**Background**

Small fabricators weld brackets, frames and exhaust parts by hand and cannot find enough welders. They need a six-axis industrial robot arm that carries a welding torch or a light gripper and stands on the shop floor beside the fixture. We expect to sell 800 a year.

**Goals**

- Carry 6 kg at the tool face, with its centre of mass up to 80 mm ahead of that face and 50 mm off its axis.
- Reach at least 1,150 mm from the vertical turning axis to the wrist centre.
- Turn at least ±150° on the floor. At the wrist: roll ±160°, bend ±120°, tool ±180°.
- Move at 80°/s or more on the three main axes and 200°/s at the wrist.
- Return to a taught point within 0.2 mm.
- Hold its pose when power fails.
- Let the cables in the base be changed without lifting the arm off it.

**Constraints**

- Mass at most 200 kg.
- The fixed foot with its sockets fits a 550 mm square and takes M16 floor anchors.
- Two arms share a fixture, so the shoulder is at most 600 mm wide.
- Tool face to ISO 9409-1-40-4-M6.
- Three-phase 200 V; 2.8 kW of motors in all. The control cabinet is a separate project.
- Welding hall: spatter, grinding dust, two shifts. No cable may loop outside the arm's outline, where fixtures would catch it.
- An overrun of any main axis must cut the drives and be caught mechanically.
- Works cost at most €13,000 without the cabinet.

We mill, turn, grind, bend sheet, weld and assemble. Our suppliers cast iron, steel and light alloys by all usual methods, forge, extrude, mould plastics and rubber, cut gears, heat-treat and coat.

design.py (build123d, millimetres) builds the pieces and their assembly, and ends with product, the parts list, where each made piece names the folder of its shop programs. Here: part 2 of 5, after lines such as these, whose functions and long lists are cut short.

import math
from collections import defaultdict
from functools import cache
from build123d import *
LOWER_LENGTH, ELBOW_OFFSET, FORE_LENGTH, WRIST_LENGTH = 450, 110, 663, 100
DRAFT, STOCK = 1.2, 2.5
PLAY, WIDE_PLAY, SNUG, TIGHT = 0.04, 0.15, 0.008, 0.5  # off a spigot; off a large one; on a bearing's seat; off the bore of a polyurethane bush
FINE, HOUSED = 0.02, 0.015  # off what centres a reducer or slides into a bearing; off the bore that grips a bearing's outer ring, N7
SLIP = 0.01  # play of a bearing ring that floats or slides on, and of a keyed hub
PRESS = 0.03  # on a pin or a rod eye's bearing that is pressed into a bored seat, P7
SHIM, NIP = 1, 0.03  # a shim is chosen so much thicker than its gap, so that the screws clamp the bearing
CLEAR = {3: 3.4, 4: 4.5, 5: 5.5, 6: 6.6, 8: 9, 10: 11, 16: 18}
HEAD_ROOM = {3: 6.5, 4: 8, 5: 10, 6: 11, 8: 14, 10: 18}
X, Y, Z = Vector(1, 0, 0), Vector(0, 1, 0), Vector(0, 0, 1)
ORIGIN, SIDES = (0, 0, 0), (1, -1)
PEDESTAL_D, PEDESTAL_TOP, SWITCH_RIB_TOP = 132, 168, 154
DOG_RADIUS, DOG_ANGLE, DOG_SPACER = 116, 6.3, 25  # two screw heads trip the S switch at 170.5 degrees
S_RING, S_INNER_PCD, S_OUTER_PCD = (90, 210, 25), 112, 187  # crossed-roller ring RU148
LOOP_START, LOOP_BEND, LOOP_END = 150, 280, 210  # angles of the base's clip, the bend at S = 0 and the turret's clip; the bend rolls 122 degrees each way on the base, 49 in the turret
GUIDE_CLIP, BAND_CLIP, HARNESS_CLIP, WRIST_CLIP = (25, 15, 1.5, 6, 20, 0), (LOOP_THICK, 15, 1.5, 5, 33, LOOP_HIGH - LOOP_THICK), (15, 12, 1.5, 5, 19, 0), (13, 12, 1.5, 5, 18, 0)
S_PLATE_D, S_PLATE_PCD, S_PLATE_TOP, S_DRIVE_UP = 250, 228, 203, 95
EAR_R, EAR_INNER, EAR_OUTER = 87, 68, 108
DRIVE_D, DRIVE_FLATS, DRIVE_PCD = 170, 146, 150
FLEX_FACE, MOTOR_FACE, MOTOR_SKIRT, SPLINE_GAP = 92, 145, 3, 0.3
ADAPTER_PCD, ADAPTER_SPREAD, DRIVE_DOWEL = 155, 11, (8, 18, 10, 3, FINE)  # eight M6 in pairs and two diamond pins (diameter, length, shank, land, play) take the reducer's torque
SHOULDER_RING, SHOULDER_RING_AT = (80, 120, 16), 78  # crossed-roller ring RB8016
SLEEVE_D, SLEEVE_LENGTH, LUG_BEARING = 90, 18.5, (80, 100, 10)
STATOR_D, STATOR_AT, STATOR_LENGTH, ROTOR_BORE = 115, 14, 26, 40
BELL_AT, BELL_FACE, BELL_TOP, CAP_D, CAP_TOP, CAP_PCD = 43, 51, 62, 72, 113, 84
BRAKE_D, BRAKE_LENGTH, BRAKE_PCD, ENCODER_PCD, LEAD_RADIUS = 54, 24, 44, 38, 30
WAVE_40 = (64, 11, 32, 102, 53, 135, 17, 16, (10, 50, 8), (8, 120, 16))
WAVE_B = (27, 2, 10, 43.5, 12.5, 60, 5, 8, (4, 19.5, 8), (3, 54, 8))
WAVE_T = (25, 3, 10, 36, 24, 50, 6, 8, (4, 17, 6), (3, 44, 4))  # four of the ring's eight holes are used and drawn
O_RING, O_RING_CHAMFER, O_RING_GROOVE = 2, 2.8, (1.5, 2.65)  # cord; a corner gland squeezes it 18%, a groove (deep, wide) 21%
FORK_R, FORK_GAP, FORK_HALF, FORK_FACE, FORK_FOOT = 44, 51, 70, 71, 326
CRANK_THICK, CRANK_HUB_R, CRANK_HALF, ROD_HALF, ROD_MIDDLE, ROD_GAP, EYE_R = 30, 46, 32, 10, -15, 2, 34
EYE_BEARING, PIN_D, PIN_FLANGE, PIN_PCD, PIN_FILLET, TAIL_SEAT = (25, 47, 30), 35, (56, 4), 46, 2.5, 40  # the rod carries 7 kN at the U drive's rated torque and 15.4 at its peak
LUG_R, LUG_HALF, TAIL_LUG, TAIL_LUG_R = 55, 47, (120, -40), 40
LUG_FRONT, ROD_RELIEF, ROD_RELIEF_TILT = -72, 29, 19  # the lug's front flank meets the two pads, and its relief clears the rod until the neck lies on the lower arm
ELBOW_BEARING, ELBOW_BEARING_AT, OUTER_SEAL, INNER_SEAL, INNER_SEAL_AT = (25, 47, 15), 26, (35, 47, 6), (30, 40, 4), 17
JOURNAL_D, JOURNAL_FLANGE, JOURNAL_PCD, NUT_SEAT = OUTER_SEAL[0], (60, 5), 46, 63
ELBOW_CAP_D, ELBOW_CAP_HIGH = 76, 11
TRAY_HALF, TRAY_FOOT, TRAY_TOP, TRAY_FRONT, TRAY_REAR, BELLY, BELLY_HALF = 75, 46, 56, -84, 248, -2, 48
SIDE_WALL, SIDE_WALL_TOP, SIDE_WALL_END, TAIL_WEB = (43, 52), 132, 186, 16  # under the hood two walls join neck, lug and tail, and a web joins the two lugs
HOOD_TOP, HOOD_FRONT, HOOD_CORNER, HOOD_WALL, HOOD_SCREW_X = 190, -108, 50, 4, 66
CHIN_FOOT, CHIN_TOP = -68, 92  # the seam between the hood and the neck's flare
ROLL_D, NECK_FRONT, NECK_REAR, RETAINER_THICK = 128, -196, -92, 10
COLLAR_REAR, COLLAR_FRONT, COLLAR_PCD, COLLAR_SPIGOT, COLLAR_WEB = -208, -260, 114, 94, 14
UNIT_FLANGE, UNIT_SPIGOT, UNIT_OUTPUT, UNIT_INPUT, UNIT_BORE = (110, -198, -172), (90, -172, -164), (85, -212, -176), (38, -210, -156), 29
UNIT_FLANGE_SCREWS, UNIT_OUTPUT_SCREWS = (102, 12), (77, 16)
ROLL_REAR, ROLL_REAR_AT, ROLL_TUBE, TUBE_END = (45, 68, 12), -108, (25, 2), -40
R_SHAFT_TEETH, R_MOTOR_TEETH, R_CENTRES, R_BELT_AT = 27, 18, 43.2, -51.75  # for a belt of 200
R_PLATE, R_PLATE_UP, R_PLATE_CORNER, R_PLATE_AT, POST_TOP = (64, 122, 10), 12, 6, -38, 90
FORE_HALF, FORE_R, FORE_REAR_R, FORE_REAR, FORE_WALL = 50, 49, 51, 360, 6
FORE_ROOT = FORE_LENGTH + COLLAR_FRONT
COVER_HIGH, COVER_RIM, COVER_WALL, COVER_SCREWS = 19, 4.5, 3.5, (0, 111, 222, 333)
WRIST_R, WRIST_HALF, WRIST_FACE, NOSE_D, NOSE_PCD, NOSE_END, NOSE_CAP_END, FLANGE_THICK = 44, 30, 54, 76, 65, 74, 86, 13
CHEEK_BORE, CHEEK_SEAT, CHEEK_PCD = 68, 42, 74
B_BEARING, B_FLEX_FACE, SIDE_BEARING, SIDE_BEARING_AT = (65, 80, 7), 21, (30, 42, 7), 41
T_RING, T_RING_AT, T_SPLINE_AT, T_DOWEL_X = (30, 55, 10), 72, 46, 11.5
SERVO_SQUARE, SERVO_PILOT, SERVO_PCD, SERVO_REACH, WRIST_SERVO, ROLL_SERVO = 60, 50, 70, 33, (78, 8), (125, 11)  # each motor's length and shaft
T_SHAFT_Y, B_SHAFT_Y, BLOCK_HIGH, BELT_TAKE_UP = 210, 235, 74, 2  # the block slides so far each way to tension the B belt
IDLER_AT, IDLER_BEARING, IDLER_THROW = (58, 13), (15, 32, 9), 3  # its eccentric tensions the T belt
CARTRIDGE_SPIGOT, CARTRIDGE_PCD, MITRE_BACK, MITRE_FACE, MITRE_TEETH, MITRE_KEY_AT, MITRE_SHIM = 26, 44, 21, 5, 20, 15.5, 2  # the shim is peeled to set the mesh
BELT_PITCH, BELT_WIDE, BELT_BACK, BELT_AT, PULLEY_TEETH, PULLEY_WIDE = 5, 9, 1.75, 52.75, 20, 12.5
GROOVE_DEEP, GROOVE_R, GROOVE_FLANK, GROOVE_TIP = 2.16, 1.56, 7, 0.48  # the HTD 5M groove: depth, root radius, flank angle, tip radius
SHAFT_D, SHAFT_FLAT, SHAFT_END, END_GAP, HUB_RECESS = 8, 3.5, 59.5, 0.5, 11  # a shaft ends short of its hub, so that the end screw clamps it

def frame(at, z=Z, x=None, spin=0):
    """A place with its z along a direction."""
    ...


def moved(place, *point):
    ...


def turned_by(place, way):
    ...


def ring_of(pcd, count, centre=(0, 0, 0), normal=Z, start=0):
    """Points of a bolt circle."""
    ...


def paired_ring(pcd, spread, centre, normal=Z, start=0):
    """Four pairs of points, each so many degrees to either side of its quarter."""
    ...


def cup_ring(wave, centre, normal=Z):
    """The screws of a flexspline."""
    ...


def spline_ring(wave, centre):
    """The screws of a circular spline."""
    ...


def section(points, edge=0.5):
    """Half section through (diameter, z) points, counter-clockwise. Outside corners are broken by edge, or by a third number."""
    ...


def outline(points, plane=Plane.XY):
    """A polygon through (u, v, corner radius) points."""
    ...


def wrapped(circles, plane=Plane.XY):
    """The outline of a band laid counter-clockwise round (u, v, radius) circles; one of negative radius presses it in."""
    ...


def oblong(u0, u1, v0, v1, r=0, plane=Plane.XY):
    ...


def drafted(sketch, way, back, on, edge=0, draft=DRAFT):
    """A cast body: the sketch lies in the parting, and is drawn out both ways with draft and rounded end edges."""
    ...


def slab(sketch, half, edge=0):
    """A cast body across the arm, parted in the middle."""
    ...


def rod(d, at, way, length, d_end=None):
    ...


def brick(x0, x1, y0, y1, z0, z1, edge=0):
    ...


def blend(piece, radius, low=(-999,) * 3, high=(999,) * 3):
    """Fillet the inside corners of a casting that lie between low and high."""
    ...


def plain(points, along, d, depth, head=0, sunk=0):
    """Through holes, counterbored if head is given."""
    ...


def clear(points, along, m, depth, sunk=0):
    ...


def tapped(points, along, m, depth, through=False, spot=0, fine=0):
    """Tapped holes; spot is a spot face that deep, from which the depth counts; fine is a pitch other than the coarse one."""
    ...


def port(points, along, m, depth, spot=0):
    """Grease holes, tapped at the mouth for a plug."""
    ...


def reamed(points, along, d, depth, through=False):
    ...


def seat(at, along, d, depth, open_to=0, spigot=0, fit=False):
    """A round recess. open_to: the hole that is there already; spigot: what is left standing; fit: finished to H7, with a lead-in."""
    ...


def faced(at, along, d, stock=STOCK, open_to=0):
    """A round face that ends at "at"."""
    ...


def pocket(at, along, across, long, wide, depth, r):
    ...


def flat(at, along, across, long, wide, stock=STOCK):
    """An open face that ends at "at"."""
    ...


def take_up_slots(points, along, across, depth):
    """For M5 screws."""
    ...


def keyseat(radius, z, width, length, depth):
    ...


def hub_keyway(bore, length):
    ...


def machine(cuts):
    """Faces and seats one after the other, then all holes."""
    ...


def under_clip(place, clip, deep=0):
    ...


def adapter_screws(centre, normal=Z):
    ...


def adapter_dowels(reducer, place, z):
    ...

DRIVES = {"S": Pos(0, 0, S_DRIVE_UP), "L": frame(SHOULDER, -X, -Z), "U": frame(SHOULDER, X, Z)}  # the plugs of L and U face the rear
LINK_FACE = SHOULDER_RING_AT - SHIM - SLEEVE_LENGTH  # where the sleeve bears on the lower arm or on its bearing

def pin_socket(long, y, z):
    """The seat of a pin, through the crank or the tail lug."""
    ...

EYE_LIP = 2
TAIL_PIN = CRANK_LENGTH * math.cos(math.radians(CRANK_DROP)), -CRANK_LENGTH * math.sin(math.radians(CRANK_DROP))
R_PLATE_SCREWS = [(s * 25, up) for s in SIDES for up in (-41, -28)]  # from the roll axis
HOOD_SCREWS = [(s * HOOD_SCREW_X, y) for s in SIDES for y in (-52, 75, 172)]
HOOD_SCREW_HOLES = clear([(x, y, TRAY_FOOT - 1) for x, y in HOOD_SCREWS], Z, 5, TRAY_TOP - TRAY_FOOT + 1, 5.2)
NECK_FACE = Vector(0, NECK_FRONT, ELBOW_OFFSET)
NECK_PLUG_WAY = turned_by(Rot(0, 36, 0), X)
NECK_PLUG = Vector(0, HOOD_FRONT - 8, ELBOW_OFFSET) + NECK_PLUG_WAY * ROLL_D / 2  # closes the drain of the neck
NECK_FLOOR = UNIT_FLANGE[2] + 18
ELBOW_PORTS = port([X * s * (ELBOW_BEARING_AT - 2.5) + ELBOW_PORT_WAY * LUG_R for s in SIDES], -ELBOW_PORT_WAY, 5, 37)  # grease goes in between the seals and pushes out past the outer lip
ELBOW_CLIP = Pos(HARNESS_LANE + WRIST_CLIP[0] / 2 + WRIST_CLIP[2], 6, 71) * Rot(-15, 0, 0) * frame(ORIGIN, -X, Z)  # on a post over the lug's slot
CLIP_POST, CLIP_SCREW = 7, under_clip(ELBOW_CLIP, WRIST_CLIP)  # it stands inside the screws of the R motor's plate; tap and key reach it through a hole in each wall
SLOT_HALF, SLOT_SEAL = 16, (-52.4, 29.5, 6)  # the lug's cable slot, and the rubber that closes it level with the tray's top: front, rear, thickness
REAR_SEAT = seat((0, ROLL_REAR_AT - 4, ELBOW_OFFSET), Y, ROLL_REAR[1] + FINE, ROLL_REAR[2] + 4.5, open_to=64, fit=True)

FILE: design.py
ELBOW_CUTS = (
    faced(NECK_FACE, Y, ROLL_D + 8, 4.5, open_to=100)
    + seat(NECK_FACE, Y, UNIT_FLANGE[0] + 1, UNIT_FLANGE[2] - NECK_FRONT, open_to=80)
    + seat((0, UNIT_FLANGE[2], ELBOW_OFFSET), Y, UNIT_SPIGOT[0], UNIT_SPIGOT[2] - UNIT_SPIGOT[1] + 1, open_to=80, fit=True)
    + REAR_SEAT
    + tapped(ring_of(*UNIT_FLANGE_SCREWS, (0, UNIT_FLANGE[2], ELBOW_OFFSET), Y), Y, 4, 12)
    + tapped([NECK_PLUG], -NECK_PLUG_WAY, 5, 10, through=True)
    + pocket((0, R_PLATE_AT + 11, POST_TOP + 1), -Z, X, 84, 22, POST_TOP + 1 - TRAY_TOP, 9)
    + tapped([(x, R_PLATE_AT, ELBOW_OFFSET + up) for x, up in R_PLATE_SCREWS], -Y, 5, 13)
    + [cut for s in SIDES for cut in pocket((s * 69, 94, TRAY_TOP + 4), -Z, Y, 336, 30, 4, 9)] + flat((0, TRAY_REAR - 26, TRAY_TOP), -Z, X, 112, 64, 4)
    + HOOD_SCREW_HOLES + ELBOW_PORTS
    + [cut for s in SIDES for cut in plain([(s * SIDE_WALL[1], CLIP_SCREW.Y, CLIP_SCREW.Z)], X * -s, 10, SIDE_WALL[1] - SIDE_WALL[0] + 3)]
    + tapped([under_clip(ELBOW_CLIP, WRIST_CLIP, CLIP_POST)], -X, 5, CLIP_POST, through=True)
    + faced((0, *TAIL_PIN), X, PIN_D + 10, 3) + faced((TAIL_SEAT, *TAIL_PIN), -X, PIN_FLANGE[0] + 10) + pin_socket(TAIL_SEAT, *TAIL_PIN)
)
for side in SIDES:
    inward, face = X * -side, (side * LUG_HALF, 0, 0)
    ELBOW_CUTS += (
        faced(face, inward, 70) + seat(face, inward, ELBOW_BEARING[1] - HOUSED, LUG_HALF - ELBOW_BEARING_AT, fit=True)
        + seat((side * ELBOW_BEARING_AT, 0, 0), inward, INNER_SEAL[1], ELBOW_BEARING_AT - INNER_SEAL_AT, fit=True) + seat((side * INNER_SEAL_AT, 0, 0), inward, 34, 2)
    )


@cache
def elbow_body():
    y, z = TAIL_PIN
    flare = rod(ROLL_D - 4, (0, HOOD_FRONT + 4, ELBOW_OFFSET), Y, 50, ROLL_D + 91)  # under the hood's front edge the neck spreads into the tray
    with BuildPart() as neck:
        add(rod(ROLL_D, (0, NECK_FRONT - 10, ELBOW_OFFSET), Y, 140))
        side_view = [(NECK_FRONT - 3.5, 30), (TRAY_FRONT + 9, 30), (TRAY_FRONT + 9, 60), (NECK_REAR + 1, 80, 20), (NECK_REAR + 1, 190), (NECK_FRONT - 3.5, 190)]
        add(slab(outline(side_view, Plane.YZ), TRAY_HALF), mode=Mode.INTERSECT)
    with BuildPart() as piece:
        add(slab(oblong(TRAY_FRONT + 4, TRAY_REAR + 3, TRAY_FOOT - 1, TRAY_TOP + 3.5, 2.5, Plane.YZ), TRAY_HALF + 2))
        plan = [(TRAY_HALF - 4, TRAY_FRONT, 12), (TRAY_HALF + 1, -40, 200), (TRAY_HALF + 1, TRAY_REAR + 4, 38)]
        extrude(outline(plan + [(-x, y, r) for x, y, r in plan[::-1]]), 100, dir=Z, mode=Mode.INTERSECT)
        add(slab(outline([(HOOD_FRONT - 6, TRAY_FOOT - 1), (CHIN_FOOT - 1, TRAY_FOOT - 1), (CHIN_FOOT - 1, TRAY_TOP - 2), (HOOD_FRONT + 9.5, CHIN_TOP - 1), (HOOD_FRONT - 6, CHIN_TOP - 1)], Plane.YZ), TRAY_HALF + 0.5))
        add(brick(-99, 99, HOOD_FRONT - 10, HOOD_FRONT + 50, 0, 100) - flare, mode=Mode.SUBTRACT)
        add(slab(outline([(62, 52), (100, BELLY, 20), (TRAY_REAR - 8, BELLY, 10), (TRAY_REAR - 1, 52)], Plane.YZ), BELLY_HALF, 6))
        add([rod(2 * EYE_R + 8, (0, y, z), -X, 60, 2 * EYE_R + 11), rod(PIN_FLANGE[0] + 12, (TAIL_SEAT + STOCK, y, z), X, 24, PIN_FLANGE[0] + 13.5)], mode=Mode.SUBTRACT)  # room for the rod's eye and pin
        add(slab(wrapped([(0, 0, LUG_R), (58, 46, 6), (LUG_FRONT, 46, 6)], Plane.YZ), LUG_HALF - 1, 4))
        add([rod(66, (s * 30, 0, 0), X * s, LUG_HALF + STOCK - 30, 65) for s in SIDES])
        add([drafted(wrapped([(*TAIL_LUG, TAIL_LUG_R), (167, 8, 5), (92, 22, 5)], Plane.YZ), X, 0, CRANK_THICK + STOCK, 3), rod(PIN_D + 9, (0, y, z), -X, STOCK, PIN_D + 8)])
        add(rod(PIN_FLANGE[0] + 9, (0, y, z), X, TAIL_SEAT + STOCK, PIN_FLANGE[0] + 7))
        add(neck.part)
        add([rod(3, (s * (ROLL_D / 2 - 0.6), NECK_FRONT + 14, ELBOW_OFFSET), Y, HOOD_FRONT - NECK_FRONT - 18) for s in SIDES])  # the beads along the neck
        blend(piece, 3, (-47, -77, 44), (47, 65, 47))
        add(drafted(outline([(36, -28), (68, -14, 40), (96, -46), (104, 50), (36, 50)], Plane.YZ), X, 0, TAIL_WEB, 3))
        walls = [(NECK_REAR - 4, 80), (TRAY_FRONT + 6, 52), (SIDE_WALL_END, 52), (SIDE_WALL_END, 68, 12), (76, SIDE_WALL_TOP, 80), (NECK_REAR + 22, SIDE_WALL_TOP, 40), (NECK_REAR - 4, SIDE_WALL_TOP + 14)]
        add(slab(outline(walls, Plane.YZ), SIDE_WALL[1]))
        for x in (s * SIDE_WALL[1] for s in SIDES):
            blend(piece, 2, (x - 1, CHIN_FOOT - 2, TRAY_TOP + 1), (x + 1, SIDE_WALL_END - 6, TRAY_TOP + 4))
    return piece.part


@cache
def elbow_core():
    with BuildPart() as piece:
        top, end, floor = SIDE_WALL_TOP + 24, SIDE_WALL_END + 16, TRAY_TOP + 4
        add(slab(outline([(NECK_REAR + 2, top), (NECK_REAR + 2, 82, 20), (TRAY_FRONT + 11, floor, 12), (end, floor, 7), (end, top)], Plane.YZ), SIDE_WALL[0], 5))
        add(brick(-SIDE_WALL[1], SIDE_WALL[1], -61, R_PLATE_AT + 3.2, 40, POST_TOP, 4), mode=Mode.SUBTRACT)  # the cross rib that carries the R motor
        floor, rear, r = UNIT_FLANGE[2] - STOCK, ROLL_REAR_AT - 3, ROLL_D / 2 - 7
        neck = [(0, NECK_FRONT - 32), (52, NECK_FRONT - 30), (52, floor, 2), (42, floor), (42, NECK_FLOOR), (r, NECK_FLOOR, 6), (r, rear, 3), (32.2, rear), (32.2, NECK_REAR + 16), (0, NECK_REAR + 18)]
        revolve(outline(neck, Plane.XY.offset(ELBOW_OFFSET)), Axis((0, 0, ELBOW_OFFSET), Y))
        add(slab(outline([(-46, -18, 2), (-52, -18, 2), (-63, 38, 7), (-88, 38, 5), (-50, -72, 20), (30, -72, 20), (30, 70, 8), (-5, 140, 8), (-80, 140, 8), (-80, 66, 8), (-54, 60, 8)], Plane.YZ), SLOT_HALF))
        add(slab(outline([(62, 74, 6), (74, 50, 8), (104, BELLY + 8, 14), (TRAY_REAR - 15, BELLY + 8, 8), (TRAY_REAR - 10, 50, 8), (TRAY_REAR - 10, 74, 6)], Plane.YZ), BELLY_HALF - 7, 4))
        add(rod(2 * EYE_R + 24, (-60, *TAIL_PIN), X, 120), mode=Mode.SUBTRACT)
        add(brick(CLIP_SCREW.X, CLIP_SCREW.X + CLIP_POST, CLIP_SCREW.Y - 9, CLIP_SCREW.Y + 16, 50, CLIP_SCREW.Z + 9, 2.5), mode=Mode.SUBTRACT)
        add(brick(-27.5, -2.5, -52, 52, -66, -ROD_RELIEF, 3).moved(Rot(ROD_RELIEF_TILT, 0, 0)))  # the rod comes close to the lug when the elbow is folded
    return piece.part


def make_elbow_housing():
    with BuildPart() as piece:
        add(elbow_body())
        add(elbow_core(), mode=Mode.SUBTRACT)
        machine(ELBOW_CUTS)
    return piece.part


def make_slot_seal():
    """It leaves room for the post of the cables' clip, and a hole that is filled with sealant round the cables"""
    half, (front, rear, thick), (x, y, _) = SLOT_HALF - PLAY / 2, SLOT_SEAL, CLIP_SCREW
    with BuildPart() as piece:
        with BuildSketch():
            add(oblong(-half, half, front, rear))
            add(oblong(x - 0.3, half + 1, y - 9.3, y + 16.3), mode=Mode.SUBTRACT)
            add(oblong(-3, x + 0.5, -10.5, 9.5, 6), mode=Mode.SUBTRACT)
        extrude(amount=thick)
    return piece.part


HOOD_CUTS = flat((0, (HOOD_FRONT + TRAY_REAR) / 2, TRAY_TOP), Z, Y, TRAY_REAR - HOOD_FRONT + 16, 160, 1.5) + tapped([(x, y, TRAY_TOP) for x, y in HOOD_SCREWS], Z, 5, 12)


def hood_arch(r, y, foot):
    """A round arch about the roll axis."""
    return wrapped([(0, ELBOW_OFFSET, r), (0.5 - r - (ELBOW_OFFSET - foot) * 0.021, foot + 0.5, 0.5), (r - 0.5 + (ELBOW_OFFSET - foot) * 0.021, foot + 0.5, 0.5)], Plane.XZ.offset(-y))


def hood_form(inset, foot):
    """The hood's outside, or with an inset the room in it."""
    top, half, lean = HOOD_TOP - inset, TRAY_HALF + 1 - inset, math.tan(math.radians(DRAFT))
    front, rear, drop = HOOD_FRONT - 2 + inset, TRAY_REAR + 2 - inset, TRAY_TOP - foot
    side_view = [(front - drop * lean, foot), (rear + drop * lean, foot), (rear - 4, top - 8, 60 - inset), (140, top, 400), (front + 3, top)]
    solid = Solid.extrude(outline(side_view, Plane.YZ.offset(-half - 5)), X * (2 * half + 10))
    end_view = [(-half - drop * lean, foot), (half + drop * lean, foot), (half - 150 * lean, TRAY_TOP + 150), (150 * lean - half, TRAY_TOP + 150)]
    solid = solid & Solid.extrude(outline(end_view, Plane.XZ.offset(200)), Y * 500)
    solid = solid.solid()
    solid = solid.fillet(HOOD_CORNER - inset, [e for e in solid.edges() if abs(e.center().X) > 50 and e.center().Z > foot + 1 and e.center().Y > front + 10])
    nose = [hood_arch(ROLL_D / 2 + 5.5 - 1.1 * inset + flare, HOOD_FRONT - 3 + 5 * flare, foot - 1).outer_wire() for flare in (0, 44)]
    return solid - (brick(-99, 99, HOOD_FRONT - 10, 100, 0, 300) - Solid.make_loft(nose, ruled=True))


@cache
def hood_body():
    return hood_form(0, TRAY_TOP - 1.5)


@cache
def hood_core():
    with BuildPart() as piece:
        add(hood_form(HOOD_WALL, TRAY_TOP - 14))
        for x, y in HOOD_SCREWS:  # screw bosses
            add(brick(x - math.copysign(6, x), x * 1.4, y - 7, y + 7, TRAY_TOP - 20, TRAY_TOP + 18, 4), mode=Mode.SUBTRACT)
        add(Solid.extrude(hood_arch(ROLL_D / 2 + 1.8, HOOD_FRONT - 12, TRAY_TOP - 1.5), Y * 32))
        chin = [(HOOD_FRONT - 12, TRAY_TOP - 1.5), (CHIN_FOOT, TRAY_TOP - 1.5), (HOOD_FRONT + 10, CHIN_TOP), (HOOD_FRONT - 12, CHIN_TOP)]
        extrude(outline(chin, Plane.YZ), TRAY_HALF + 10, both=True)
    return piece.part


def make_hood():
    with BuildPart() as piece:
        add(hood_body())
        add(hood_core(), mode=Mode.SUBTRACT)
        machine(HOOD_CUTS)
    return piece.part


# ================================================================ forearm, its covers and the wrist body
def fore_high(y):
    return FORE_R + (FORE_REAR_R - FORE_R) * y / FORE_REAR


def fore_outline(inset, plane):
    corner = 12 - inset
    return wrapped([(0, 0, FORE_R - inset), (FORE_REAR - 12, 12 - FORE_REAR_R, corner), (FORE_REAR - 12, FORE_REAR_R - 12, corner)], plane)


COVER_POINTS = [(y, s * round(fore_high(y) - 5.5, 1)) for y in COVER_SCREWS for s in SIDES]
BLOCK_FRONT, BLOCK_REAR = T_SHAFT_Y - SERVO_REACH, B_SHAFT_Y + SERVO_REACH
BLOCK_SCREWS = [(y, z) for y in (BLOCK_FRONT + 19, BLOCK_REAR - 17) for z in (-32, 32)]
WEB_FACE, BLOCK_OUTLET_Y = -WRIST_HALF - 8, BLOCK_FRONT + 13  # the block's grease outlet is reached through the web
BLOCK_SLOTS = take_up_slots([(WEB_FACE, y, z) for y, z in BLOCK_SCREWS], X, Y, 8.5)
FORE_CLIP = frame((SERVO_SQUARE / 2 + 1, 319, 20), X, -Y)  # the cables of B and T twist between it and the elbow's clip
ROOT_FACE, ROOT_THICK, ROOT_SPREAD = Vector(0, FORE_ROOT, 0), 11.5, 15  # the screws lie beside the forearm's faces, where a long key passes
ROOT_HOLES = clear(paired_ring(COLLAR_PCD, ROOT_SPREAD, ROOT_FACE, Y), -Y, 5, ROOT_THICK)
FOREARM_CUTS = (
    pocket((3 - WRIST_HALF, (BLOCK_FRONT + BLOCK_REAR) / 2, 0), -X, Y, 116, BLOCK_HIGH + 2, 3, 10)
    + faced(ROOT_FACE, -Y, ROLL_D + 4, 4, open_to=70)
    + seat(ROOT_FACE, -Y, COLLAR_SPIGOT, 4.5, open_to=70, fit=True)
    + [cut for way in (X, Z, -X, -Z) for cut in pocket(ROOT_FACE - Y * (ROOT_THICK + 9) + way * (ROLL_D / 2 + 1), -way, way.cross(Y), 96, 18, ROLL_D / 2 + 1 - FORE_HALF, 7)]
    + ROOT_HOLES
    + tapped([under_clip(FORE_CLIP, WRIST_CLIP)], -X, 5, 11)
    + plain([(WEB_FACE, BLOCK_OUTLET_Y, 0)], X, 12, -WEB_FACE - WRIST_HALF)
    + tapped([(FORE_HALF, IDLER_AT[0] + IDLER_THROW, IDLER_AT[1])], -X, 4, 10, through=True)
)
for side in SIDES:
    inward, face = X * -side, (side * FORE_HALF, 0, 0)
    FOREARM_CUTS += (
        flat((side * FORE_HALF, 156, 0), inward, Y, 418, 106)
        + seat(face, inward, 80, FORE_HALF - CHEEK_SEAT, open_to=58)
        + seat((side * CHEEK_SEAT, 0, 0), inward, CHEEK_BORE, 11, open_to=58, fit=True)
        + tapped(ring_of(CHEEK_PCD, 6, (side * CHEEK_SEAT, 0, 0), X), inward, 3, 10, through=True)
        + tapped([(side * FORE_HALF, y, z) for y, z in COVER_POINTS], inward, 4, 9)
    )
FOREARM_CUTS += BLOCK_SLOTS


@cache
def forearm_body():
    r = ROLL_D / 2
    with BuildPart() as piece:
        add(slab(fore_outline(-0.5, Plane.YZ), FORE_HALF + STOCK, 3))
        revolve(outline([(0, FORE_REAR - 8), (49, FORE_REAR - 8), (46, FORE_ROOT - 14.5, 6), (r, FORE_ROOT - 13, 4), (r, FORE_ROOT + 1.5, 1), (0, FORE_ROOT + 4)]), Axis.Y)
        blend(piece, 5)
    return piece.part


@cache
def forearm_core():
    """The fork's gap, the motor room on the near side of the web, the belt room on its far side, and the way to the root."""
    high = FORE_R - FORE_WALL
    room = [(77, -11, 8), (high + 67, -high - 0.6, 8), (FORE_REAR - 8, -high - 2, 8), (FORE_REAR - 8, high + 2, 8), (high + 67, high + 0.6, 8), (77, 11, 8)]
    with BuildPart() as rooms:
        near = Solid.extrude(outline(room, Plane.YZ.offset(-WRIST_HALF - 2)), X * (FORE_HALF + WRIST_HALF + 2 + STOCK))
        add(near.fillet(3, near.faces().sort_by(Axis.X)[0].edges()))
        add(brick(-WRIST_HALF - 4, 2 - WRIST_HALF, BLOCK_FRONT + 1, BLOCK_REAR - 1, -BLOCK_HIGH / 2, BLOCK_HIGH / 2), mode=Mode.SUBTRACT)
        extrude(outline(room, Plane.YZ.offset(WEB_FACE)), FORE_HALF + STOCK + WEB_FACE, dir=-X)
        add([rod(11, (-60, y, z), X, 120) for y, z in COVER_POINTS if y], mode=Mode.SUBTRACT)
        add(rod(62, (WEB_FACE - 1, B_SHAFT_Y, 0), X, 14))
        x, y, z = under_clip(FORE_CLIP, WRIST_CLIP)
        add(brick(x - 20, x, y - 8, y + 16, z - 6, FORE_R, 2), mode=Mode.SUBTRACT)  # the clip's boss
    with BuildPart() as piece:
        gap = [(-68, -68, 20), (101, -68, 6), (101, -44, 6), (70, -13, 12), (70, 13, 12), (101, 44, 6), (101, 68, 6), (-68, 68, 20)]
        add(slab(outline(gap, Plane.YZ), 40, 2))
        add([rod(2 * FORE_R - 3, (s * (WRIST_HALF + 2), 0, 0), X * s, 10) for s in SIDES], mode=Mode.SUBTRACT)
        add([rod(63, (0, 0, 0), X * s, FORE_HALF + 20, 60) for s in SIDES])
        add(rooms.part)
        revolve(outline([(0, FORE_REAR - 14), (28, FORE_REAR - 14), (38, FORE_REAR + 6, 8), (38, FORE_ROOT + 30), (0, FORE_ROOT + 32)]), Axis.Y)
        way = Solid.extrude(outline([(0, FORE_REAR - 20), (44, FORE_REAR - 20), (44, FORE_REAR - 10, 8), (35, FORE_REAR + 2, 8), (30, FORE_REAR + 20), (0, FORE_REAR + 20)], Plane.XY.offset(-14)), Z * 37)
        add(way.fillet(5, [edge for edge in way.faces().sort_by(Axis.Z)[-1].edges() if edge.center().X > 25]))
    return piece.part


def make_forearm():
    with BuildPart() as piece:
        add(forearm_body())
        add(forearm_core(), mode=Mode.SUBTRACT)
        machine(FOREARM_CUTS)
    return piece.part


COVER_HOLES = clear([(y, z, COVER_HIGH) for y, z in COVER_POINTS], -Z, 4, COVER_HIGH, COVER_HIGH - 7)
COVER_PARTING = Plane.XY.offset(-1.5)
COVER_CUTS = flat((156, 0, 0), Z, X, 418, 106, 1.5) + COVER_HOLES


@cache
def cover_body():
    with BuildPart() as piece:
        add(drafted(fore_outline(0, COVER_PARTING), Z, 0, COVER_RIM + 1.5, 2, 3))
        add(drafted(fore_outline(4, COVER_PARTING), Z, 0, COVER_HIGH + 1.5, 6, 3))
        blend(piece, 1.5)
    return piece.part


@cache
def cover_core():
    with BuildPart() as piece:
        add(drafted(fore_outline(4 + COVER_WALL + 0.3, COVER_PARTING), Z, 12, COVER_HIGH + 1.5 - COVER_WALL, 3, 3))
        for way, length, end in ((Z, COVER_HIGH, 17), (-Z, 14, 17)):
            add([rod(15, (y, z, -1.5), way, length, end) for y, z in COVER_POINTS], mode=Mode.SUBTRACT)
    return piece.part


def make_side_cover():
    with BuildPart() as piece:
        add(cover_body())
        add(cover_core(), mode=Mode.SUBTRACT)
        machine(COVER_CUTS)
    return piece.part


def make_cover_gasket():
    with BuildPart() as piece:
        with BuildSketch():
            add(fore_outline(1, Plane.XY))
            add(fore_outline(FORE_WALL, Plane.XY), mode=Mode.SUBTRACT)
            with Locations(COVER_POINTS):
                Circle(4.2)
            with Locations(COVER_POINTS):
                Circle(CLEAR[4] / 2, mode=Mode.SUBTRACT)
        extrude(amount=CAP_GASKET_THICK)
    return piece.part


WRIST_PLUG = (6, -14, -WRIST_R + 2)
WRIST_OUTLET = port([(WRIST_PLUG[0], 0, WRIST_R)], -Z, 5, 33)  # of the mitre gears' grease
B_PORT_X, B_PORT_RADIUS, B_PORT_WAYS = -16, 29, [turned_by(Rot(angle, 0, 0), Y) for angle in (90, -45)]  # inlet and outlet of the B reducer's grease
B_PORTS = [cut for way in B_PORT_WAYS for cut in port([X * B_PORT_X + way * WRIST_R], -way, 5, WRIST_R - B_PORT_RADIUS + 2)]
WRIST_CUTS = (
    flat((-WRIST_HALF, -6, 0), X, Y, 104, 92)
    + seat((-WRIST_HALF, 0, 0), X, B_BEARING[1] - HOUSED, B_BEARING[2], fit=True)
    + seat((B_BEARING[2] - WRIST_HALF, 0, 0), X, 74, WRIST_HALF - B_BEARING[2] - B_FLEX_FACE, spigot=WAVE_B[2] - PLAY, fit=True)
    + tapped(cup_ring(WAVE_B, (-B_FLEX_FACE, 0, 0), X), X, 4, 8, through=True)
    + flat((WRIST_HALF, -6, 0), -X, Y, 104, 92)
    + seat((WRIST_HALF, 0, 0), -X, CARTRIDGE_SPIGOT, WRIST_HALF + 13, fit=True)
    + tapped(ring_of(CARTRIDGE_PCD, 4, (WRIST_HALF, 0, 0), X, 45), -X, 4, 9)
    + flat((0, -WRIST_FACE, 0), Y, X, 64, 80, 3)
    + seat((0, -WRIST_FACE, 0), Y, 56, 4, fit=True)
    + seat((0, 4 - WRIST_FACE, 0), Y, WAVE_T[5], WRIST_FACE - T_SPLINE_AT, fit=True)
    + seat((0, 4 - T_SPLINE_AT, 0), Y, CARTRIDGE_SPIGOT - 2, T_SPLINE_AT - 6)
    + tapped(ring_of(*WAVE_T[9][1:], (0, 4 - T_SPLINE_AT, 0), Y, 45), Y, 3, 7)
    + tapped(ring_of(NOSE_PCD, 4, (0, -WRIST_FACE, 0), Y, 45), Y, 4, 9)
    + port([WRIST_PLUG], Z, 8, 33, spot=3) + WRIST_OUTLET
    + B_PORTS + plain([way * B_PORT_RADIUS - X * B_FLEX_FACE for way in B_PORT_WAYS], X, 4, B_FLEX_FACE + B_PORT_X - 1)
)


@cache
def wrist_body():
    front, high = WRIST_FACE + 2 - 5, NOSE_D / 2 - 5
    return slab(wrapped([(0, 0, WRIST_R), (-front, high, 5), (-front, -high, 5)], Plane.YZ), WRIST_HALF + STOCK, 4)


def wrist_core():
    return rod(20, (-8, 0, 0), X, WRIST_HALF + 32, 19).fuse(rod(18, (0, 0, 0), -Y, WRIST_FACE + 28, 17))


def make_wrist_body():
    with BuildPart() as piece:
        add(wrist_body())
        add(wrist_core(), mode=Mode.SUBTRACT)
        machine(WRIST_CUTS)
    return piece.part


# ================================================================ S plate and the three large drives
S_PLATE_FOOT, S_RING_TOP = PEDESTAL_TOP + S_RING[2] - 4, PEDESTAL_TOP + S_RING[2]
S_PLATE_BOLTS = clear(ring_of(S_PLATE_PCD, 8, (0, 0, S_PLATE_FOOT), start=22.5), Z, 8, S_PLATE_TOP - S_PLATE_FOOT)
DOGS = [moved(Rot(0, 0, s * DOG_ANGLE), 0, -DOG_RADIUS, S_PLATE_FOOT) for s in SIDES]
TURRET_CLIP = Rot(0, 0, LOOP_END + 26) * frame((138, 0, S_PLATE_FOOT), -Z, Y)
S_PLATE_CUTS = (
    S_PLATE_BOLTS
    + tapped(ring_of(S_OUTER_PCD, 12, (0, 0, S_RING_TOP)), Z, 8, S_PLATE_TOP - S_RING_TOP, through=True)
    + tapped(DOGS, Z, 8, S_PLATE_TOP - S_PLATE_FOOT, through=True)
    + tapped([under_clip(TURRET_CLIP, GUIDE_CLIP)], Z, 6, S_PLATE_TOP - S_PLATE_FOOT, through=True)
    + tapped(adapter_screws((0, 0, S_PLATE_TOP)), -Z, 6, S_PLATE_TOP - S_RING_TOP - 2, through=True)
    + reamed(adapter_dowels("S", DRIVES["S"], EAR_OUTER), -Z, DRIVE_DOWEL[0], S_PLATE_TOP - S_RING_TOP - 2, through=True)
)

S_PLATE_SECTION = section([(WAVE_40[5], S_RING_TOP + 2), (166, S_RING_TOP + 2), (166, S_RING_TOP), (S_RING[1], S_RING_TOP), (S_RING[1], S_PLATE_FOOT), (S_PLATE_D - WIDE_PLAY, S_PLATE_FOOT), (S_PLATE_D - WIDE_PLAY, S_PLATE_TOP), (WAVE_40[5], S_PLATE_TOP)], 1)


def make_s_plate():
    with BuildPart() as piece:
        revolve(S_PLATE_SECTION, Axis.Z)
        machine(S_PLATE_CUTS)
    return piece.part


def four_flats(z0, z1):
    return [cut for way in (X, Y, -X, -Y) for cut in flat(way * DRIVE_FLATS / 2 + Z * (z0 + z1) / 2, -way, way.cross(Z), 92, z1 - z0 + 2, (DRIVE_D - DRIVE_FLATS) / 2)]


def through_bolts(top, depth):
    return clear(ring_of(DRIVE_PCD, 4, (0, 0, top), start=45), -Z, 8, depth)


ADAPTER_TOP, ADAPTER_FLOOR, ADAPTER_BORE, RING_FACE = MOTOR_FACE - MOTOR_SKIRT, MOTOR_FACE - WAVE_40[6], 106, SHOULDER_RING_AT + SHOULDER_RING[2]
ADAPTER_SCREW_HOLES = clear(adapter_screws((0, 0, ADAPTER_TOP)), -Z, 6, ADAPTER_TOP - EAR_OUTER, 12)
ADAPTER_HOLES = ADAPTER_SCREW_HOLES + tapped(spline_ring(WAVE_40, (0, 0, ADAPTER_FLOOR)), -Z, 8, 15) + tapped(ring_of(DRIVE_PCD, 4, (0, 0, ADAPTER_TOP), start=45), -Z, 8, 19)
S_ADAPTER_CUTS = ADAPTER_HOLES + reamed(adapter_dowels("S", Location(), EAR_OUTER), Z, DRIVE_DOWEL[0], DRIVE_DOWEL[2])
ADAPTER_CUTS = four_flats(EAR_OUTER, ADAPTER_TOP) + ADAPTER_HOLES + reamed(adapter_dowels("Shoulder", Location(), EAR_OUTER), Z, DRIVE_DOWEL[0], DRIVE_DOWEL[2])


def adapter_groove(bore):
    """Diameter, from, to."""
    return bore - PLAY - 2 * O_RING_GROOVE[0], EAR_OUTER - 5, EAR_OUTER - 5 + O_RING_GROOVE[1]


def adapter_section(bore, end):
    """It holds the circular spline, and its spigot goes so far into this bore"""
    spigot, groove = bore - PLAY, adapter_groove(bore)
    return section([
        (ADAPTER_BORE, end), (spigot, end), (spigot, groove[1], 0), groove[:2], groove[::2], (spigot, groove[2], 0), (spigot, EAR_OUTER),
        (DRIVE_D, EAR_OUTER), (DRIVE_D, ADAPTER_TOP), (WAVE_40[5], ADAPTER_TOP, O_RING_CHAMFER), (WAVE_40[5], ADAPTER_FLOOR), (ADAPTER_BORE, ADAPTER_FLOOR)])


ADAPTER_SECTION, S_ADAPTER_SECTION = adapter_section(SHOULDER_RING[1], RING_FACE + SHIM - NIP), adapter_section(WAVE_40[5], EAR_OUTER - 8)


def make_shoulder_adapter():
    with BuildPart() as piece:
        revolve(ADAPTER_SECTION, Axis.Z)
        machine(ADAPTER_CUTS)
    return piece.part


def make_s_adapter():
    with BuildPart() as piece:
        revolve(S_ADAPTER_SECTION, Axis.Z)
        machine(S_ADAPTER_CUTS)
    return piece.part


CLAMP_RING_D, CLAMP_RING_THICK, CLAMP_RING_BORE, CLAMP_RING_EDGE = 68, 5, 24, 2
CLAMP_RING_HOLES = clear(cup_ring(WAVE_40, (0, 0, CLAMP_RING_THICK)), -Z, 10, CLAMP_RING_THICK)
CLAMP_RING_SECTION = outline([
    (CLAMP_RING_BORE / 2, -2), ((WAVE_40[2] - PLAY) / 2, -2, 0.5), ((WAVE_40[2] - PLAY) / 2, 0), (WAVE_40[0] / 2, 0, CLAMP_RING_EDGE), (CLAMP_RING_D / 2, (CLAMP_RING_D - WAVE_40[0]) / 2),
    (CLAMP_RING_D / 2, CLAMP_RING_THICK, 0.5), (CLAMP_RING_BORE / 2, CLAMP_RING_THICK)], Plane.XZ)


def make_clamp_ring():
    """Under the heads of a flexspline's screws: its rounded edge ends within the boss, and it stands clear of the diaphragm"""
    with BuildPart() as piece:
        revolve(CLAMP_RING_SECTION, Axis.Z)
        machine(CLAMP_RING_HOLES)
    return piece.part


# The rear bearing locates the shaft: a circlip holds its inner ring, and the brake clamps its outer ring through a shim. The front one floats on a wave spring.
FRONT_BEARING_AT, REAR_BEARING_AT, PLUG_DEEP, BELL_PCD = 7, BELL_TOP - SHIM - 10, 18, 130
WAVE_SPRING, CIRCLIP = (26, 31.5, 0.3, 1.5), (16.2, 23, 1, 1.1)  # bore, outside, thickness, and the room that it is given; DIN 471
MOTOR_FLOOR, SPRING_SEAT, BELL_SPIGOT_END, BELL_ROOF = STATOR_AT - 0.5, FRONT_BEARING_AT - WAVE_SPRING[3], BELL_AT - 2, 48.5  # the spigot ends 1 short of the stator
PLUG_HOLLOW, MOTOR_EARTH = 9, frame((-9, -DRIVE_FLATS / 2, 31), -Y, X)  # the earth lug lies under the plug, on bare metal
MOTOR_PLUG_SCREWS = [(x, -DRIVE_FLATS / 2, 18) for x in (-14, 14)]
MOTOR_PORTS = port([(s * 22.5, -DRIVE_FLATS / 2, 4.5) for s in SIDES], Y, 5, 39)  # inlet and outlet of the reducer's grease
MOTOR_HOUSING_CUTS = (
    four_flats(-MOTOR_SKIRT, BELL_AT) + through_bolts(BELL_AT, BELL_AT + MOTOR_SKIRT) + tapped(ring_of(BELL_PCD, 2, (0, 0, BELL_AT)), -Z, 4, 10) + tapped(MOTOR_PLUG_SCREWS, Y, 4, 8)
    + tapped([MOTOR_EARTH.position], Y, 5, 9)
    + plain(spline_ring(WAVE_40, (0, 0, SPLINE_GAP)), Z, HEAD_ROOM[8], 8.2, HEAD_ROOM[8], 8.2)  # room for the heads of the spline's screws
    + MOTOR_PORTS + plain([(cut["at"].X, -37, SPLINE_GAP) for cut in MOTOR_PORTS], Z, 4, 3.5)
)
MOTOR_HOUSING_SECTION = section([
    (30, SPLINE_GAP), (WAVE_40[5], SPLINE_GAP), (WAVE_40[5], -MOTOR_SKIRT), (DRIVE_D, -MOTOR_SKIRT), (DRIVE_D, BELL_AT), (STATOR_D, BELL_AT), (STATOR_D, STATOR_AT), (108, STATOR_AT),
    (108, MOTOR_FLOOR), (32 + SLIP, MOTOR_FLOOR), (32 + SLIP, SPRING_SEAT), (WAVE_SPRING[0] - 1, SPRING_SEAT), (WAVE_SPRING[0] - 1, SPLINE_GAP + 4), (30, SPLINE_GAP + 4)])


def make_motor_housing():
    with BuildPart() as piece:
        revolve(MOTOR_HOUSING_SECTION, Axis.Z)
        machine(MOTOR_HOUSING_CUTS)
    return piece.part


STATOR_END, LEAD_UP, PHASE_X, LEAD_HOLE = STATOR_AT + STATOR_LENGTH, BELL_AT + 3, 10, (4, 23)
BELL_SCREWS = clear(ring_of(BELL_PCD, 2, (0, 0, BELL_FACE)), -Z, 4, BELL_FACE - BELL_AT, 4.2)
BELL_BOLTS = through_bolts(BELL_FACE, BELL_FACE - BELL_AT)
END_BELL_CUTS = (
    four_flats(BELL_AT, BELL_FACE) + BELL_BOLTS + BELL_SCREWS
    + tapped(ring_of(CAP_PCD, 4, (0, 0, BELL_TOP), start=45), -Z, 4, 8) + tapped(ring_of(BRAKE_PCD, 3, (0, 0, BELL_TOP), start=90), -Z, 4, 8)
    + plain([(0, -LEAD_RADIUS - 0.5, BELL_TOP)], -Z, 11, 14) + plain([(x, -DRIVE_FLATS / 2, LEAD_UP) for x in (0, PHASE_X)], Y, *LEAD_HOLE)  # ways of the brake, encoder and phase leads, under the plug
)
END_BELL_SECTION = section([
    (29, BELL_ROOF), (104, BELL_ROOF), (104, BELL_SPIGOT_END), (STATOR_D - PLAY, BELL_SPIGOT_END), (STATOR_D - PLAY, BELL_AT), (DRIVE_D, BELL_AT), (DRIVE_D, BELL_FACE, 1.5),
    (110, BELL_FACE), (110, BELL_TOP, 2.5), (35, BELL_TOP), (35, REAR_BEARING_AT), (29, REAR_BEARING_AT)])


def make_end_bell():
    with BuildPart() as piece:
        revolve(END_BELL_SECTION, Axis.Z)
        machine(END_BELL_CUTS)
    return piece.part


CAP_FLANGE, CAP_GASKET_THICK, CAP_GASKET_FITTED = 95, 1, 0.8
MOTOR_CAP_CUTS = clear(ring_of(CAP_PCD, 4, (0, 0, BELL_TOP + 4), start=45), -Z, 4, 4)
MOTOR_CAP_SECTION = outline([(CAP_D / 2 - 3, BELL_TOP), (CAP_FLANGE / 2, BELL_TOP), (CAP_FLANGE / 2, BELL_TOP + 4, 1), (CAP_D / 2, BELL_TOP + 4, 1.5), (CAP_D / 2, CAP_TOP, 5), (0, CAP_TOP), (0, CAP_TOP - 3), (CAP_D / 2 - 3, CAP_TOP - 3, 2)], Plane.XZ)


def make_motor_cap():
    with BuildPart() as piece:
        revolve(MOTOR_CAP_SECTION, Axis.Z)
        machine(MOTOR_CAP_CUTS)
    return piece.part


def make_cap_gasket():
    with BuildPart() as piece:
        with BuildSketch():
            Circle(CAP_FLANGE / 2)
            Circle(CAP_D / 2 - 3, mode=Mode.SUBTRACT)
            with PolarLocations(CAP_PCD / 2, 4, 45):
                Circle(CLEAR[4] / 2, mode=Mode.SUBTRACT)
        extrude(amount=CAP_GASKET_THICK)
    return piece.part


ROTOR_AT, ROTOR_END, WAVE_KEY_AT, BRAKE_KEY_AT, BRAKE_END = STATOR_AT + 2, STATOR_END - 2, -12, BELL_TOP + 12, BELL_TOP + BRAKE_LENGTH
WAVE_END, BRAKE_HUB_END, ENCODER_END = -22, BRAKE_END - 3, BRAKE_END + 13.5
HUB_CIRCLIP, HUB_CIRCLIP_AT = (11.5, 17, 1, 1.1), BRAKE_HUB_END + 0.2  # DIN 471; it keeps the brake's hub on its key and off the encoder
CIRCLIP_GROOVE = CIRCLIP[0], REAR_BEARING_AT + 10 + CIRCLIP[2] - CIRCLIP[3], REAR_BEARING_AT + 10 + CIRCLIP[2]  # diameter, from, to
HUB_GROOVE = HUB_CIRCLIP[0], HUB_CIRCLIP_AT + HUB_CIRCLIP[2] - HUB_CIRCLIP[3], HUB_CIRCLIP_AT + HUB_CIRCLIP[2]
MOTOR_SHAFT_CUTS = keyseat(8, WAVE_KEY_AT, 5, 16, 3) + keyseat(6, BRAKE_KEY_AT, 4, 14, 2.5) + tapped([(0, 0, WAVE_END + 0.5)], Z, 6, 13) + tapped([(0, 0, ENCODER_END)], -Z, 4, 9)
MOTOR_SHAFT_SECTION = section([
    (0, WAVE_END + 0.5), (16 - PLAY, WAVE_END + 0.5), (16 - PLAY, -2), (20 + SNUG, -2), (20 + SNUG, FRONT_BEARING_AT + 7), (23.5, FRONT_BEARING_AT + 7), (23.5, ROTOR_AT), (ROTOR_BORE - PLAY, ROTOR_AT), (ROTOR_BORE - PLAY, ROTOR_END),
    (46, ROTOR_END), (46, ROTOR_END + 3), (22, ROTOR_END + 3), (22, REAR_BEARING_AT), (17 + SNUG, REAR_BEARING_AT), (17 + SNUG, CIRCLIP_GROOVE[1], 0), CIRCLIP_GROOVE[:2], CIRCLIP_GROOVE[::2], (17 + SNUG, CIRCLIP_GROOVE[2], 0),
    (17 + SNUG, BELL_TOP + 4), (12 - PLAY, BELL_TOP + 4), (12 - PLAY, HUB_GROOVE[1], 0), HUB_GROOVE[:2], HUB_GROOVE[::2], (12 - PLAY, HUB_GROOVE[2], 0),
    (12 - PLAY, BRAKE_END + 2), (8 - PLAY, BRAKE_END + 2), (8 - PLAY, ENCODER_END), (0, ENCODER_END)])


def make_motor_shaft():
    with BuildPart() as piece:
        revolve(MOTOR_SHAFT_SECTION, Axis.Z)
        machine(MOTOR_SHAFT_CUTS)
    return piece.part


def hub_section(link):
    """From the link's face to the flexspline"""
    d, pilot, shoulder = SHOULDER_RING[0] - FINE, WAVE_40[2] - PLAY, RING_FACE - NIP
    return section([(0, link - 5), (pilot, link - 5), (pilot, link), (d, link), (d, shoulder), (92, shoulder), (92, RING_FACE + 4), (WAVE_40[0], RING_FACE + 4), (WAVE_40[0], FLEX_FACE), (0, FLEX_FACE)])


L_HUB_SECTION, U_HUB_SECTION = hub_section(LINK_FACE), hub_section(CRANK_THICK)
L_HUB_CUTS, U_HUB_CUTS = (clear(cup_ring(WAVE_40, (0, 0, FLEX_FACE)), -Z, 10, FLEX_FACE - link) for link in (LINK_FACE, CRANK_THICK))


def make_l_hub():
    with BuildPart() as piece:
        revolve(L_HUB_SECTION, Axis.Z)
        machine(L_HUB_CUTS)
    return piece.part


def make_u_hub():
    with BuildPart() as piece:
        revolve(U_HUB_SECTION, Axis.Z)
        machine(U_HUB_CUTS)
    return piece.part


def ring_section(bore, outside, length, edge=0.3):
    return section([(bore, 0), (outside, 0), (outside, length), (bore, length)], edge)


HUB_SLEEVE_SECTION = ring_section(SHOULDER_RING[0], SLEEVE_D, SLEEVE_LENGTH, 0.8)  # the lip seal runs on it


def make_hub_sleeve():
    with BuildPart() as piece:
        revolve(HUB_SLEEVE_SECTION, Axis.Z)
    return piece.part


# ================================================================ rod pins and elbow pivot
EYE_SHOULDER = -ROD_GAP - EYE_LIP
PIN_END = EYE_SHOULDER - EYE_BEARING[2] + END_GAP


def pin_holes(long):
    return clear(ring_of(PIN_PCD, 4, (0, 0, long + PIN_FLANGE[1]), start=45), -Z, 5, PIN_FLANGE[1])


def pin_cuts(long):
    return pin_holes(long) + tapped([(0, 0, PIN_END)], Z, 8, 20)


def pin_section(long):
    """It is pressed into a seat of this length, and its journal ends in a large fillet, which the collar covers"""
    journal, shank, (flange, thick) = (EYE_BEARING[0] - SLIP) / 2, (PIN_D + PRESS) / 2, PIN_FLANGE
    return outline([
        (0, PIN_END), (journal - 1, PIN_END), (journal, PIN_END + 1), (journal, 0, PIN_FILLET), (shank - 0.4, 0), (shank, 1), (shank, long),
        (flange / 2, long, 0.5), (flange / 2, long + thick, 0.5), (0, long + thick)], Plane.XZ)


PIN_COLLAR_SECTION = section([(EYE_BEARING[0] + PLAY, EYE_SHOULDER), (PIN_D - 1, EYE_SHOULDER), (PIN_D - 1, 0), (EYE_BEARING[0] + PLAY, 0, PIN_FILLET + 0.1)], 0.3)
# The tie rod clamps journals, shims, cones and spacer into one shaft. The inner shims set the rollers' preload, the outer ones take up the fork's width.
JOURNAL_END, JOURNAL_SHOULDER, JOURNAL_TOP = ELBOW_BEARING_AT - 6, ELBOW_BEARING_AT + ELBOW_BEARING[2] + SHIM, FORK_FACE + JOURNAL_FLANGE[1]
JOURNAL_HOLES = clear(ring_of(JOURNAL_PCD, 4, (0, 0, JOURNAL_TOP), start=45), -Z, 5, JOURNAL_FLANGE[1])
JOURNAL_SECTION = section([
    (10.5, JOURNAL_END), (ELBOW_BEARING[0] - FINE, JOURNAL_END, 1), (ELBOW_BEARING[0] - FINE, JOURNAL_SHOULDER), (JOURNAL_D - FINE, JOURNAL_SHOULDER, 1), (JOURNAL_D - FINE, FORK_FACE),
    (JOURNAL_FLANGE[0] - WIDE_PLAY, FORK_FACE), (JOURNAL_FLANGE[0] - WIDE_PLAY, JOURNAL_TOP), (27, JOURNAL_TOP), (27, NUT_SEAT), (10.5, NUT_SEAT)])
CONE_SPACER_LONG = 2 * (ELBOW_BEARING_AT - SHIM)
CONE_SPACER_SECTION = ring_section(ELBOW_BEARING[0] + 0.2, INNER_SEAL[0], CONE_SPACER_LONG, 0.5)  # the inner seals run on it
CONE_SHIM = ELBOW_BEARING[0], INNER_SEAL[0], SHIM  # on a cone's small face, no wider than the spacer, so that it clears the cage
CAP_ROOF, CAP_SET_SCREW = FORK_FACE + ELBOW_CAP_HIGH - 2.5, Vector(JOURNAL_FLANGE[0] / 2, 0, FORK_FACE + 3)
ELBOW_CAP_CUTS = tapped([(ELBOW_CAP_D / 2, 0, CAP_SET_SCREW.Z)], -X, 3, (ELBOW_CAP_D - JOURNAL_FLANGE[0]) / 2 + 0.5, through=True)  # at the rear
ELBOW_CAP_SECTION = outline([(JOURNAL_FLANGE[0] / 2, FORK_FACE, 0.5), (ELBOW_CAP_D / 2, FORK_FACE, 0.5), (ELBOW_CAP_D / 2, FORK_FACE + ELBOW_CAP_HIGH, 5), (0, FORK_FACE + ELBOW_CAP_HIGH), (0, CAP_ROOF), (JOURNAL_FLANGE[0] / 2, CAP_ROOF)], Plane.XZ)


def flanged_pin(long):
    with BuildPart() as piece:
        revolve(pin_section(long), Axis.Z)
        machine(pin_cuts(long))
    return piece.part


def make_rod_pin():
    return flanged_pin(CRANK_THICK)


def make_tail_pin():
    return flanged_pin(TAIL_SEAT)


def make_pin_collar():
    with BuildPart() as piece:
        revolve(PIN_COLLAR_SECTION, Axis.Z)
    return piece.part


def make_elbow_journal():
    with BuildPart() as piece:
        revolve(JOURNAL_SECTION, Axis.Z)
        machine(JOURNAL_HOLES)
    return piece.part


def make_cone_spacer():
    with BuildPart() as piece:
        revolve(CONE_SPACER_SECTION, Axis.Z)
    return piece.part


def make_elbow_cap():
    with BuildPart() as piece:
        revolve(ELBOW_CAP_SECTION, Axis.Z)
        machine(ELBOW_CAP_CUTS)
    return piece.part


# ================================================================ roll axis; z runs rearward from the elbow
RETAINER_FACE = NECK_FRONT - RETAINER_THICK
RETAINER_CUTS = clear(ring_of(*UNIT_FLANGE_SCREWS, (0, 0, RETAINER_FACE)), Z, 4, UNIT_FLANGE[1] - RETAINER_FACE, 4.5)
RETAINER_SECTION = section([
    (UNIT_OUTPUT[0] + 1, RETAINER_FACE), (ROLL_D, RETAINER_FACE, 1), (ROLL_D, NECK_FRONT - 0.2), (UNIT_FLANGE[0] + WIDE_PLAY, NECK_FRONT - 0.2),
    (UNIT_FLANGE[0] + WIDE_PLAY, UNIT_FLANGE[1]), (UNIT_OUTPUT[0] + 1, UNIT_FLANGE[1])])  # short of the neck, so that the screws clamp the unit's flange


def make_roll_retainer():
    with BuildPart() as piece:
        revolve(RETAINER_SECTION, Axis.Z)
        machine(RETAINER_CUTS)
    return piece.part


TUBE_FACE = UNIT_OUTPUT[1] - COLLAR_WEB


def make_roll_tube():
    """It keeps the wrist's cables off the fast input shaft"""
    with BuildPart() as piece:
        with BuildSketch(Plane.XY.offset(TUBE_FACE)):
            Circle(ROLL_TUBE[0] / 2)
            Circle(ROLL_TUBE[0] / 2 - ROLL_TUBE[1], mode=Mode.SUBTRACT)
        extrude(amount=TUBE_END - TUBE_FACE)
    return piece.part


COLLAR_HOLES = clear(ring_of(*UNIT_OUTPUT_SCREWS, (0, 0, TUBE_FACE)), Z, 4, COLLAR_WEB)
COLLAR_CUTS = COLLAR_HOLES + tapped(paired_ring(COLLAR_PCD, ROOT_SPREAD, (0, 0, COLLAR_FRONT)), Z, 5, 16)
COLLAR_SECTION = section([
    (86, COLLAR_FRONT - 4), (COLLAR_SPIGOT - WIDE_PLAY, COLLAR_FRONT - 4), (COLLAR_SPIGOT - WIDE_PLAY, COLLAR_FRONT), (ROLL_D, COLLAR_FRONT, 1), (ROLL_D, COLLAR_REAR, 1),
    (UNIT_OUTPUT[0], COLLAR_REAR), (UNIT_OUTPUT[0], UNIT_OUTPUT[1]), (ROLL_TUBE[0] + WIDE_PLAY, UNIT_OUTPUT[1]), (ROLL_TUBE[0] + WIDE_PLAY, TUBE_FACE), (86, TUBE_FACE)])


def make_roll_collar():
    with BuildPart() as piece:
        revolve(COLLAR_SECTION, Axis.Z)
        machine(COLLAR_CUTS)
    return piece.part


PULLEY_RIM, BELT_PLAY = 2, 0.25


def pulley_d(teeth):
    """Over the teeth of an HTD 5M pulley."""
    return round(teeth * BELT_PITCH / math.pi - 1.14, 1)


def groove_flank(teeth):
    """One side of the groove that lies toward +x: the root arc's centre and end, and the tip arc's start, centre and end."""
    rim, out = pulley_d(teeth) / 2 + FINE, turned_by(Rot(0, 0, GROOVE_FLANK), X)
    root, side = X * (pulley_d(teeth) / 2 - GROOVE_DEEP + GROOVE_R), Z.cross(out)
    aside = root.dot(side) + GROOVE_R + GROOVE_TIP
    tip = side * aside + out * math.sqrt((rim - GROOVE_TIP) ** 2 - aside ** 2)
    return root, root + side * GROOVE_R, tip - side * GROOVE_TIP, tip, tip.normalized() * rim


def belt_grooves(teeth, z):
    root, low, high, _, crest = groove_flank(teeth)
    with BuildSketch() as one:
        with BuildLine():
            RadiusArc(root - X * GROOVE_R, low, GROOVE_R)
            Line(low, high)
            RadiusArc(high, crest, -GROOVE_TIP)
            Polyline(crest, crest + X, (crest.X + 1, 0))
            mirror(about=Plane.XZ)
        make_face()
    with BuildSketch(Plane.XY.offset(z)) as grooves:
        with PolarLocations(0, teeth):
            add(one.sketch)
    return grooves.sketch


def pulley_section(teeth, bore, rim_recess=0, open_recess=0):
    """With one rim; the end screw and its washer sink into a recess in one face"""
    d, floor = pulley_d(teeth), PULLEY_WIDE - open_recess
    rim_face = [(bore, rim_recess), (HUB_RECESS, rim_recess), (HUB_RECESS, 0)] if rim_recess else [(bore, 0)]
    open_face = [(HUB_RECESS, PULLEY_WIDE), (HUB_RECESS, floor), (bore, floor)] if open_recess else [(bore, PULLEY_WIDE)]
    return section([*rim_face, (round(d + 5), 0), (round(d + 5), PULLEY_RIM), (d, PULLEY_RIM), (d, PULLEY_WIDE), *open_face], 0.3)


def keyed_pulley(teeth, bore, *recesses):
    with BuildPart() as piece:
        revolve(pulley_section(teeth, bore, *recesses), Axis.Z)
        extrude(belt_grooves(teeth, PULLEY_RIM), PULLEY_WIDE, dir=Z, mode=Mode.SUBTRACT)
        add(hub_keyway(bore, PULLEY_WIDE), mode=Mode.SUBTRACT)
    return piece.part


ROLL_PULLEY = R_MOTOR_TEETH, ROLL_SERVO[1]
ROLL_PULLEY_AT = R_PLATE_AT + R_PLATE[2] - R_BELT_AT - BELT_WIDE - BELT_PLAY - PULLEY_RIM  # from the motor's flange


def make_roll_pulley():
    return keyed_pulley(*ROLL_PULLEY)


R_SHAFT_D, R_SHAFT_START, R_SHAFT_SCREW_AT, R_TEETH_AT = 48, UNIT_SPIGOT[2] + 0.5, UNIT_INPUT[2] - 4, R_BELT_AT - BELT_PLAY
R_SHAFT_END, R_SHAFT_WAYS = R_TEETH_AT + PULLEY_WIDE - PULLEY_RIM, [-p for p in ring_of(2, 3)]
R_SHAFT_HOLES = [cut for way in R_SHAFT_WAYS for cut in clear([Z * R_SHAFT_SCREW_AT - way * R_SHAFT_D / 2], way, 3, (R_SHAFT_D - UNIT_INPUT[0]) / 2 + 0.5)]
R_SHAFT_SECTION = section([
    (UNIT_INPUT[0], R_SHAFT_START), (R_SHAFT_D, R_SHAFT_START), (R_SHAFT_D, ROLL_REAR_AT), (ROLL_REAR[0] + SNUG, ROLL_REAR_AT), (ROLL_REAR[0] + SNUG, ROLL_REAR_AT + 13, 0), (ROLL_REAR[0] - 0.4, ROLL_REAR_AT + 14, 0),
    (ROLL_REAR[0] - 0.4, R_TEETH_AT), (pulley_d(R_SHAFT_TEETH), R_TEETH_AT), (pulley_d(R_SHAFT_TEETH), R_SHAFT_END), (UNIT_BORE, R_SHAFT_END), (UNIT_BORE, UNIT_INPUT[2]), (UNIT_INPUT[0], UNIT_INPUT[2])], 0.3)


def make_roll_shaft():
    """Hollow, from the belt to the unit's input."""
    with BuildPart() as piece:
        revolve(R_SHAFT_SECTION, Axis.Z)
        extrude(belt_grooves(R_SHAFT_TEETH, R_TEETH_AT), PULLEY_WIDE, dir=Z, mode=Mode.SUBTRACT)
        machine(R_SHAFT_HOLES)
    return piece.part


PLATE_BUSH, TUBE_BUSH = (17, 23, R_PLATE[2]), (15, ROLL_TUBE[0] - 2 * ROLL_TUBE[1], 10)  # they line the motor plate's hole and the roll tube: bore, seat, length
R_PLATE_CUTS = (
    seat((0, R_CENTRES, 0), Z, SERVO_PILOT, R_PLATE[2] + 0.5, fit=True) + seat(ORIGIN, Z, PLATE_BUSH[1], R_PLATE[2] + 0.5)
    + tapped(ring_of(SERVO_PCD, 4, (0, R_CENTRES, 0), start=45), Z, 5, R_PLATE[2], through=True) + take_up_slots([(x, up, 0) for x, up in R_PLATE_SCREWS], Z, Y, R_PLATE[2] + 0.5)
)
